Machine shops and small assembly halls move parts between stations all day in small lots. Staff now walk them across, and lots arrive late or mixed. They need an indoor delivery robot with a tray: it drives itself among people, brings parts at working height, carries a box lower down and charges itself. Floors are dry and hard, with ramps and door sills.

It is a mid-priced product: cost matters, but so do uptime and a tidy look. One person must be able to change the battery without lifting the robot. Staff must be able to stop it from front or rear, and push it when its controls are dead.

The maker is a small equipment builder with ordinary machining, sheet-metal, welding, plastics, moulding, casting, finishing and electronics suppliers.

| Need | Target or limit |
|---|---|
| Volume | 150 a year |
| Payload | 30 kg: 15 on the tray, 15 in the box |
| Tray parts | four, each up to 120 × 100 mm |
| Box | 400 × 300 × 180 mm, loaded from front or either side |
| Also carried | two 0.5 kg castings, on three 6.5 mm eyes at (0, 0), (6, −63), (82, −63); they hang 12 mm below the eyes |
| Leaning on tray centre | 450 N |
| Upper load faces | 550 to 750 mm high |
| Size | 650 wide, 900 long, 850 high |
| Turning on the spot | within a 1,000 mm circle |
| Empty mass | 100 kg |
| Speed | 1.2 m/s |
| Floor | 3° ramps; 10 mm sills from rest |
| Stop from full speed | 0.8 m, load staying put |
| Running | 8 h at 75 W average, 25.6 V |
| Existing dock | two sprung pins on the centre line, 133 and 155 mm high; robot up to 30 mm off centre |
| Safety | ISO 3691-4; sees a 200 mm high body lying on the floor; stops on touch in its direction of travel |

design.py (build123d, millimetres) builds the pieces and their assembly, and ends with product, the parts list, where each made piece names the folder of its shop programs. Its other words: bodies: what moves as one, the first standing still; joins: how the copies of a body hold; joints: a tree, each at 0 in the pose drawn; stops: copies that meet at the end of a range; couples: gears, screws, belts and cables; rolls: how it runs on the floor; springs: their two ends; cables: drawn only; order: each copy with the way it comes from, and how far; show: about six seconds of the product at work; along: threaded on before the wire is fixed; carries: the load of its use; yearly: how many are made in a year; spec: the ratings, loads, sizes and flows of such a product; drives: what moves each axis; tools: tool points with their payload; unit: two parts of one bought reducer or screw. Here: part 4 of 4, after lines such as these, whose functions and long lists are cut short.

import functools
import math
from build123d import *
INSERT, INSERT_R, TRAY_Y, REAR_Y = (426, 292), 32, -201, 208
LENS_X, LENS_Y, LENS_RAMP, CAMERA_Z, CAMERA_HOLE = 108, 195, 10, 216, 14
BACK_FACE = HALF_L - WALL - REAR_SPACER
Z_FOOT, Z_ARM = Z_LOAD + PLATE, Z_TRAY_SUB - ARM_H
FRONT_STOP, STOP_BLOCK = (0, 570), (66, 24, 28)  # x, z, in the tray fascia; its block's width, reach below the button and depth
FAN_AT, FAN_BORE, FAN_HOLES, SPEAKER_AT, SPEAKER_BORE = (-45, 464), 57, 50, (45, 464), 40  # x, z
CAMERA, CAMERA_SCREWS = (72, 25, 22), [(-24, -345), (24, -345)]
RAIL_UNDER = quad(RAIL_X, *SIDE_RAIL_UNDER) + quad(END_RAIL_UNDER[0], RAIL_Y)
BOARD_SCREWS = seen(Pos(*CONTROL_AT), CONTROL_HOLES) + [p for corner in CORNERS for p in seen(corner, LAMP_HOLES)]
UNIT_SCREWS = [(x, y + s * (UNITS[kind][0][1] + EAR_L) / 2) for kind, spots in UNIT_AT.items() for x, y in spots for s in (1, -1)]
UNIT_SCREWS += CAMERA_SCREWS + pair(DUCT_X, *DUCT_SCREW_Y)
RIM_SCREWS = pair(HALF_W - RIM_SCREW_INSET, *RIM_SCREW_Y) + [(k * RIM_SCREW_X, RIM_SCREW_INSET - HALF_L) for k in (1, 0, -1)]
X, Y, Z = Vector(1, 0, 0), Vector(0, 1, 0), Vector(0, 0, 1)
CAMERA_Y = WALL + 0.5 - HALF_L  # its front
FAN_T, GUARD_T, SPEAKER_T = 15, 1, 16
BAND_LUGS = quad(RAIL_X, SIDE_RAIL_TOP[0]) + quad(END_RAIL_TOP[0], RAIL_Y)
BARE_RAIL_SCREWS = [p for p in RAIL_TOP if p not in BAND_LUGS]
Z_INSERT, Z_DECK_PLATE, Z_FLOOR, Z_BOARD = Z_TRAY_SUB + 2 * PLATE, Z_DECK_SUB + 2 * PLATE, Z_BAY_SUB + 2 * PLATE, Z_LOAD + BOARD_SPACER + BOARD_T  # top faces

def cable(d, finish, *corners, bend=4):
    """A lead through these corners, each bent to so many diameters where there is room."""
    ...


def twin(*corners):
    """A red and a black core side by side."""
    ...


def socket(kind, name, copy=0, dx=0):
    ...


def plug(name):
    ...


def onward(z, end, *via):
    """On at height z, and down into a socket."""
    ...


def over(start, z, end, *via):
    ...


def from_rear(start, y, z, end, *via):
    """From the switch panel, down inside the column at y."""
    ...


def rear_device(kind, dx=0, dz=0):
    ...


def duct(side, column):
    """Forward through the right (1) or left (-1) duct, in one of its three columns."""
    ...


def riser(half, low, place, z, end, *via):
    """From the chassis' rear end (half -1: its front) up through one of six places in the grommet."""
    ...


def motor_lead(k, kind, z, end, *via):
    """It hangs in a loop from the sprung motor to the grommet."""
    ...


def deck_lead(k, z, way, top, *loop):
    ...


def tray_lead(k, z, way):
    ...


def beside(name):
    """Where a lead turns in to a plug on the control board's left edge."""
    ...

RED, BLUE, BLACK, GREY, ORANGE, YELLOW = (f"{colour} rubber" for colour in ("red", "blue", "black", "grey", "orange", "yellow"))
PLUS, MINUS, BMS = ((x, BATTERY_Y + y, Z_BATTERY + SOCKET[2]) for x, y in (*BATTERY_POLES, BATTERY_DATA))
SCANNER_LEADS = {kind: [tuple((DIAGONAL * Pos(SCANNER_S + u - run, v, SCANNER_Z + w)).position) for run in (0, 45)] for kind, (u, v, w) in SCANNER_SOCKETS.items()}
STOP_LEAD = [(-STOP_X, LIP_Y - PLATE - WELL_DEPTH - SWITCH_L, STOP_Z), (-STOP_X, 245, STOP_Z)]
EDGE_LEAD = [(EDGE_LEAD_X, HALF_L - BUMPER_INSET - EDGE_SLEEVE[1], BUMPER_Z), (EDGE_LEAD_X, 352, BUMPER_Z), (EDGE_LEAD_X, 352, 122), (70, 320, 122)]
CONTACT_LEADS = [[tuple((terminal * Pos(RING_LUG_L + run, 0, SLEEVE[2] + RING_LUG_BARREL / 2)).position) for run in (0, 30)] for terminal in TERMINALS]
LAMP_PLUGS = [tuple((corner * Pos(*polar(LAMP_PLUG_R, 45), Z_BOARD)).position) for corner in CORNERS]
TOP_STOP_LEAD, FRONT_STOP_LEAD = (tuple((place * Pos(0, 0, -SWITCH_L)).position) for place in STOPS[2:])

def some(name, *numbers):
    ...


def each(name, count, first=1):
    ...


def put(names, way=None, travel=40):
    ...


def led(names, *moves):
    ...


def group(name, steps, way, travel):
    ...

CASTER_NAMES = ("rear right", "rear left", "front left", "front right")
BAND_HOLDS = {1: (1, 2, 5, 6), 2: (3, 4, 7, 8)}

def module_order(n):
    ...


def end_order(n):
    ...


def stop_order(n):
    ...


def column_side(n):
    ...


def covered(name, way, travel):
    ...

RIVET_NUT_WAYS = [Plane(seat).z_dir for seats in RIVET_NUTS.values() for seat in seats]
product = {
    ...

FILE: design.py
    # Rails
    #   battery  25.6 V, 40 A fuse: pack > fuse > isolator > contactor 1, the logic fuse and the release fuse; 6 mm2 cores, and the same back to the pack
    #   drive    25.6 V, 2 x 11 A, 2 x 26 A for a second: contactor 1 > contactor 2 > two 20 A fuses in the terminal block > servo drivers.
    #            Contactor 2 closes 0.2 s after contactor 1; until then the 10 ohm resistor across it charges the drivers, with 2.6 A at most.
    #   logic    25.6 V, 5 A fuse: terminal block > power relay > converter, drivers' logic, safety controller, and from that scanners and brakes.
    #            The key's start contact bridges the relay until the control board, 0.2 s later, holds its 12 V coil.
    #   release  25.6 V, 2 A fuse, ahead of the power relay: terminal block > brake relay; 0.6 A while the release button is held, else none
    #   12 V, 8 A: converter > computer, control board;  3.3 V, 0.5 A: on the control board
    #   charge   29.2 V, 15 A: dock contacts > charging relay > ideal diode > 23 A fuse > pack. The relay's coil lies across the contacts, so the
    #            dock closes it, with the key off or the pack flat; off the dock the contacts are dead. The charging socket joins before the diode.
    # The safety controller reads four stop buttons, the two front ones in series on one input, two safety edges, both scanners, both encoders, the key, the reset button,
    #   the charging socket's pilot, and the mirror contacts of contactors and brake relay.
    #   It picks the scanners' fields by speed and direction, and trips above 1.25 m/s, or above 0.1 m/s with the docking field.
    #   A field trip: the drivers ramp down at 1.5 m/s2, watched by the encoders; then torque goes off and the brakes close. The contactors stay in.
    #   A stop button, an edge or a failed ramp: torque off, both contactors open, and both brake coils are cut at once.
    #   The key at off, or a plug in the charging socket, live or not, stops it likewise; so does a broken pilot lead.
    #   These stops, a brake release and switching on all latch. Once the cause is gone the reset button lights; only pressing it and letting go frees the drives.
    # The brake relay's coil is switched by the release button alone. At rest it passes the controller's two brake outputs and contactor 1's coil.
    #   Pulled in, two contacts change the brake coils over to the release rail, the third opens contactor 1, and the fourth tells the controller.
    #   So the robot can be pushed with the key off or the controller dead, from pack or charger, and never has drive power then.
    # The pack reports its charge by CAN; the robot docks at 20%. At 5%, or with the key at off, the computer halts and the control board drops
    #   the power relay. Only the pack's own management then draws on it, so its last 38 Wh stay for the release rail.
    # Lamps, fan, speaker and power relay: MOSFET outputs of the control board. Its inputs: six load sensors, the charging relay's
    #   auxiliary contact, and the key's second on contact, which comes by the power relay's lead.
    # CAN: computer > control board > right driver > left driver. Camera: USB. Ethernet: service port, safety controller and both scanners.
    # All that runs fore and aft keeps clear of the battery's way out; only the battery's own three plugs are pulled to change it.
    # Plugs, and the ties at ducts, grommets and uprights, are left off
    "cables": [
        # battery and drive rails
        cable(6, RED, *over(PLUS, 257, socket("fuse", "pack"), (52, 70))),
        cable(6, RED, *from_rear(rear_device("isolator", -4), 256, 333, socket("fuse", "main"))),
        cable(6, RED, *from_rear(rear_device("isolator", 4), 198, 280, socket("contactor", "in"))),
        cable(6, RED, *over(socket("contactor", "out"), 277, socket("contactor", "in", 1))),
        cable(3, RED, *over(socket("precharge", "in"), 266, socket("contactor", "in", 1, -4), (100, 165))),
        cable(3, RED, *over(socket("precharge", "out"), 269, socket("contactor", "out", 1, -4), (106, 145))),
        cable(6, RED, *over(socket("contactor", "out", 1, 2), 301, socket("terminals", "drive in"), (53, 154), (-60, 182))),
        cable(6, RED, *over(socket("contactor", "in", 0, -4), 310, socket("terminals", "logic in"), (63, 197), (-51, 155))),
        cable(6, BLUE, *over(MINUS, 257, socket("terminals", "minus"), (-59, 70), (-83, 87))),
        cable(8, BLACK, *over(socket("terminals", "right drive"), 284, socket("driver", "supply"), (-29, 83), (118, 83))),
        cable(8, BLACK, *over(socket("terminals", "left drive"), 275, socket("driver", "supply", 1), (-134, 10))),
        # logic and 12 V rails
        cable(3, RED, *over(socket("terminals", "to power relay"), 255, socket("power relay", "in"), (-124, 247))),
        cable(3, RED, *over(socket("power relay", "out"), 256, socket("terminals", "from power relay"), (-82, 240))),
        cable(4.5, BLACK, *from_rear(rear_device("key", -4), 294, 400, socket("power relay", "key"))),

        cable(4, GREY, *over(socket("power relay", "board"), 259, plug("power"), (-115, 223), (-105, 98), *duct(-1, -1))),
        cable(3, BLACK, *over(socket("terminals", "safety"), 275, socket("safety", "supply"))),
        cable(5, BLACK, *over(socket("terminals", "converter"), 285, socket("converter", "supply"), (-76, 80), *duct(1, -1))),
        cable(4.5, BLACK, *over(socket("converter", "board"), 255, plug("supply"), (108, -249))),
        cable(4.5, BLACK, *over(socket("computer", "supply"), 291, socket("converter", "computer"), *duct(1, 1))),
        # charging
        cable(5, RED, *riser(1, CONTACT_LEADS[0], 0, 263, socket("relay", "dock"), (-60, 290))),
        cable(5, BLUE, *riser(1, CONTACT_LEADS[1], 1, 263, socket("relay", "minus"), (-61, 302))),
        cable(5, BLUE, *over(socket("relay", "minus", 0, 3), 287, socket("terminals", "minus", 0, 4), (-56, 254))),
        cable(5, RED, *over(socket("relay", "out"), 267, socket("diode", "in"))),
        cable(5, RED, *from_rear(rear_device("charger", 4), 295, 312, socket("diode", "in", 0, 4))),
        cable(5, BLUE, *from_rear(rear_device("charger", -4), 295, 312, socket("relay", "minus", 0, -4))),
        cable(5, RED, *over(socket("diode", "out"), 277, socket("fuse", "charge"), (35, 207))),
        cable(3, GREY, *over(socket("relay", "sense"), 293, plug("dock"), (-49, 176), *duct(-1, 1), beside("dock"))),
        # motors, and the outputs of the safety controller
        motor_lead(0, "power", 269, socket("driver", "power")), motor_lead(1, "power", 289, socket("driver", "power", 1)),
        motor_lead(0, "encoder", 262, socket("driver", "encoder")), motor_lead(1, "encoder", 262, socket("driver", "encoder", 1)),
        motor_lead(0, "brake", 267, socket("brake relay", "right brake"), (126, 150)),
        motor_lead(1, "brake", 268, socket("brake relay", "left brake"), (-96, 244)),
        motor_lead(0, "speed", 272, socket("safety", "right speed"), (108, 61), (57, 80)),
        motor_lead(1, "speed", 307, socket("safety", "left speed"), (-108, 55)),
        cable(4, YELLOW, *over(socket("safety", "right driver"), 298, socket("driver", "safety"), (23, 85), (120, 55))),
        cable(4, YELLOW, *over(socket("safety", "left driver"), 290, socket("driver", "safety", 1), (-66, 64), (-106, 64))),
        cable(6, YELLOW, *over(socket("safety", "brake relay"), 293, socket("brake relay", "safety"))),
        cable(4, YELLOW, *over(socket("brake relay", "contactor"), 269, socket("contactor", "coil"))),
        cable(4, YELLOW, *over(socket("safety", "contactor 2"), 272, socket("contactor", "coil", 1))),
        # release rail
        cable(4, BLACK, *over(socket("brake relay", "supply"), 289, socket("terminals", "release"), (-72, 149))),
        cable(4, BLACK, *from_rear(rear_device("release"), 299, 373, socket("brake relay", "button"))),
        # inputs of the safety controller
        cable(3, BLACK, *from_rear(rear_device("key", 4), 214, 269, socket("safety", "key"))),
        cable(4, BLACK, *from_rear(rear_device("reset"), 279, 321, socket("safety", "reset"))),
        cable(3, BLACK, *from_rear(rear_device("charger", dz=6), 276, 331, socket("safety", "charger pilot"))),
        cable(4, BLACK, *from_rear(TOP_STOP_LEAD, 224, 282, socket("safety", "top stop"))),
        cable(4, BLACK, FRONT_STOP_LEAD, (0, -300, FRONT_STOP[1]), (0, -265, Z_ARM + 12), (0, 155, Z_ARM + 12),
              *onward(286, socket("safety", "front stop", 0, 5), (0, 155))),
        cable(4, BLACK, *riser(-1, STOP_LEAD, 3, 294, socket("safety", "front stop"), *duct(1, -1)[::-1])),
        cable(4, BLACK, *riser(1, STOP_LEAD, 3, 282, socket("safety", "rear stop"))),
        cable(3, BLACK, *riser(-1, EDGE_LEAD, 5, 268, socket("safety", "front edge"), *duct(1, 1)[::-1], (2, 90))),
        cable(3, BLACK, *riser(1, EDGE_LEAD, 5, 268, socket("safety", "rear edge"))),
        cable(5, YELLOW, *riser(-1, SCANNER_LEADS["fields"], 4, 276, socket("safety", "front scanner"), *duct(1, 1)[::-1])),
        cable(5, YELLOW, *riser(1, SCANNER_LEADS["fields"], 4, 282, socket("safety", "rear scanner"))),
        # data
        cable(4, GREY, *riser(-1, SCANNER_LEADS["scans"], 2, 280, socket("computer", "front scanner"), *duct(1, -1)[::-1])),
        cable(4, GREY, *riser(1, SCANNER_LEADS["scans"], 2, 277, socket("computer", "rear scanner"))),
        cable(4, GREY, *over(socket("safety", "computer"), 277, socket("computer", "safety"))),
        cable(3, GREY, *over(BMS, 290, socket("computer", "battery"), (-36, 70))),
        cable(4, GREY, *over(socket("computer", "can"), 291, plug("can"), *duct(1, 0))),
        cable(4, GREY, *over(plug("can"), 259, socket("driver", "can"))),
        cable(4, GREY, *over(socket("driver", "can"), 264, socket("driver", "can", 1), (0, -216))),
        cable(4, BLACK, (0, CAMERA_Y + CAMERA[1], CAMERA_Z), (0, -315, CAMERA_Z), *onward(277, socket("computer", "camera"), (0, -315), *duct(-1, 1)[::-1])),
        cable(4.5, GREY, *from_rear(rear_device("port"), 297, 301, socket("computer", "port"))),
        # control board
        *twin(*over((FAN_AT[0] + 18, BACK_FACE - 8, FAN_AT[1] - 30), 296, plug("fan"), (-63, 165), *duct(-1, 1), beside("fan"))),
        *twin(*from_rear((SPEAKER_AT[0], BACK_FACE - SPEAKER_T, SPEAKER_AT[1]), 322, 272, plug("speaker"), (-21, 198), *duct(-1, 1), beside("speaker"))),
        cable(3, GREY, *over(plug("lamp 1"), 235, LAMP_PLUGS[0])),
        cable(3, GREY, *over(plug("lamp 2"), 235, LAMP_PLUGS[1])),
        cable(3, GREY, *over(plug("lamp 3"), 224, LAMP_PLUGS[2], *duct(-1, 1)[::-1], (-86, 126), (-85, 294))),
        cable(3, GREY, *over(plug("lamp 4"), 226, LAMP_PLUGS[3], *duct(1, -1)[::-1], (77, 161), (83, 296))),
        tray_lead(0, 243, duct(1, -1)), tray_lead(1, 303, duct(-1, 0)), tray_lead(2, 261, duct(1, -1)),
        tray_lead(3, 261, [(-46, 76), *duct(-1, 1)]),
        deck_lead(0, 303, duct(-1, 1), 700, (-14, 84, 668), (-62, 84, 680), (-172, 142, 752)),
        deck_lead(1, 268, [(-30, 141), *duct(-1, 1)], 686, (14, 72, 668), (-200, 72, 666), (-244, 120, 668), (-222, 160, 686)),
    ],
    "order": [
        put("Base plate-1"), *end_order(1), *end_order(2),
        put("Battery nest-1", Z), put(each("Nest screw", 4), Z),
        put(each("Guide rod", 4), Z), put(each("Rod washer", 4), -Z), put(each("Rod screw", 4), -Z), put(each("Stop washer", 4), Z, 155), *module_order(1), *module_order(2),
        *group("dock contacts", [put("Contact block-1"), put(each("Charging contact", 2), Y), put(each("Contact screw", 4) + each("Terminal screw", 2), Y),
                                 *[put(each(name, 2), -Y) for name in ("Contact sleeve", "Ring lug", "Spring washer", "Contact nut")]], -Y, 20),
        put(each("Block screw", 2), Y), *stop_order(1), *stop_order(2),
        *group("load deck", [
            put("Load deck-1"), put(each("Clinch nut", 8), -Z), put(each("Dowel", 2), Z), put(each("Grommet", 4), Z), put(each("Bay post", 4), Z), put(each("Bay post screw", 4), -Z),
            put(each("Side rail", 2) + each("End rail", 2), -Z), put(each("Rail screw", len(BARE_RAIL_SCREWS)), Z),
            *[step for n, lugs in BAND_HOLDS.items() for step in group(
                f"light band {n}", [put(f"Light band-{n}"), put([f"Lamp lens-{n}", f"Mirrored lens-{n}"], Z), put(some("Band lug", *lugs), Z)], Z, 125)],
            put(each("Rail screw", len(BAND_LUGS), len(BARE_RAIL_SCREWS) + 1), Z), put("Slot floor-1", -Z), put(each("Slot floor screw", len(RAIL_UNDER)), -Z)], Z, 45),
        put(each("Post screw", 4, 5) + each("Top plate screw", 4), Z),
        put("Scanner-1", X + Y, 110), put("Scanner-2", -X - Y, 110), put(each("Scanner screw", 6), -Z),
        put("Skirt-1", X, 270), put("Skirt-2", -X, 270), put(each("Skirt screw", 8), -Z), put(each("Skirt end screw", 4), Y), put("Front panel-1", -Y), put(each("Panel screw", 4), -Y),
        put(each("Board spacer", len(BOARD_SCREWS)), Z), put(each("Lamp board", 4) + ["Control board-1"], Z), put(each("Board screw", len(BOARD_SCREWS)), Z),
        put("Depth camera-1", Y, 20),
        put(each("Servo driver", 2) + each("Contactor", 2) + each("Wiring duct", 2)
            + ["Computer-1", "Safety controller-1", "Converter-1", "Precharge resistor-1", "Charging relay-1", "Power relay-1", "Brake relay-1",
               "Charging diode-1", "Fuse holder-1", "Terminal block-1"], Z),
        put(each("Unit screw", len(UNIT_SCREWS)), Z),
        *group("column", [*group("right side frame", column_side(1), X, 10), put(each("Cross tube", 3), -X), *group("left side frame", column_side(2), -X, 40),
                          *[put([f"Rivet nut-{k}" for k, seat in enumerate(RIVET_NUT_WAYS, 1) if seat.dot(way) > 0.5], way) for way in (Z, -Z, Y, -Y)]], Z, 120),
        *[led(some("Column screw", *range(n, 9, 2)), 110 * Z, 150 * (3 - 2 * n) * X) for n in (1, 2)],
        *group("bay", [put("Bay liner-1"), *group("rim pad", [put("Rim pad-1"), put(each("Rim insert", len(RIM_SCREWS)), -Z)], -Z, 20),
                       put("Bay subplate-1", -Z), put(each("Rim screw", len(RIM_SCREWS)), -Z)], -Y, 660),
        put(each("Bay subplate screw", 4), Z), put(each("Liner screw", 4), -Y), put(each("Liner screw", 4, 5), -Z),
        *group("tray subplate", [
            put("Tray subplate-1"), put(each("Tray sensor", 4), -Z), put(each("Sensor nut", 4), -Z),
            *group("front stop", [put("Stop block-1"), put(["Stop button-4", "Stop mushroom-4"], -Y, 65), put("Panel nut-10", Y, 45)], -Z, 40),
            put(each("Stop block screw", 2), Z)], Z, 45),
        put("Deck subplate-1", Z), put(each("Subplate screw", 12), Z),
        *covered("Left cheek-1", -X, 100), *covered("Right cheek-1", X, 100), *covered("Tray fascia-1", -Y, 80), *covered("Bay band-1", -Y, 80),
        put(each("Lug screw", 10), Z), led(some("Lug screw", 11, 12, 13, 14, 17, 18), 40 * Z, -420 * Y),
        put(each("Lug screw", 2, 15), Z, 360),
        put("Top cover-1", Z, 60), put("Deck grommet-1", Z), put("Tray insert-1", Z),
        *group("deck plate", [put("Deck plate-1"), put(each("Locating post", 6) + each("Deck sensor", 2), Z), put(each("Locating screw", 6), -Z), put(each("Sensor screw", 4), Z)], Z, 20),
        put(each("Plate screw", 8), Z),
        led(["Battery-1"], 288 * Z, -460 * Y),
        {"group": "battery strap", "steps": [put("Battery strap-1"), put(each("Battery pad", 2), -Z)]}, led(["@battery strap"], -14 * Y, 160 * Z, -440 * Y),
        led(each("Strap screw", 2), 130 * Z, -230 * Y),
        {"group": "bay floor", "steps": [put("Bay floor-1"), put("Grip cup-1", -Z)]}, led(["@bay floor"], 45 * Z, -460 * Y), put(each("Floor screw", 4), Z),
        *group("switch panel", [put("Switch panel-1"),
                                *group("upper stop", [put("Stop collar-1"), put(["Stop button-3", "Stop mushroom-3"], Y, 55), put("Panel nut-3", -Y, 45)], Y, 40),
                                put(each("Collar screw", 2), -Y),
                                put(["Key switch-1", "Reset button-1", "Brake release button-1", "Isolator-1", "Service port-1", "Charging socket-1"], Y, 50),
                                put(each("Panel nut", 6, 4), -Y, 45), put(["Fan-1", "Speaker-1"], -Y), put("Fan guard-1", -Y), put(each("Fan screw", 4), -Y)], Y, 60),
        put(each("Switch panel screw", 4), Y),
        *group("rear cover", [put("Rear cover-1"), put([*each("Cover spacer", 6), "Switch surround-1"], -Y)], Y, 50),
        put(each("Rear cover screw", 6), Y), put(each("Workpiece", 2) + ["Job sheet-1", "Paper strip-1"], Z),
    ],
    "show": [
        {"light": True, "seconds": 0.4},
        {"move": {"roll": 700}, "seconds": 2},
        {"move": {"right suspension": 10, "left suspension": 10, "roll": 760}, "seconds": 0.5},
        {"move": {"right suspension": 0, "left suspension": 0, "roll": 820}, "seconds": 0.5},
        {"move": {f"{name} swivel": 180 for name in CASTER_NAMES}, "seconds": 0.8},
        {"move": {"roll": 0}, "seconds": 2},
    ],
    "spec": {"size": [562, 792, None], "grams": 88000,
             "volts": 25.6, "watts": 75, "run_hours": 8,
             "loads": [{"on": "Tray insert-1", "newtons": 450, "way": [0, 0, -1], "at": [0, TRAY_Y, Z_INSERT]}]},
}
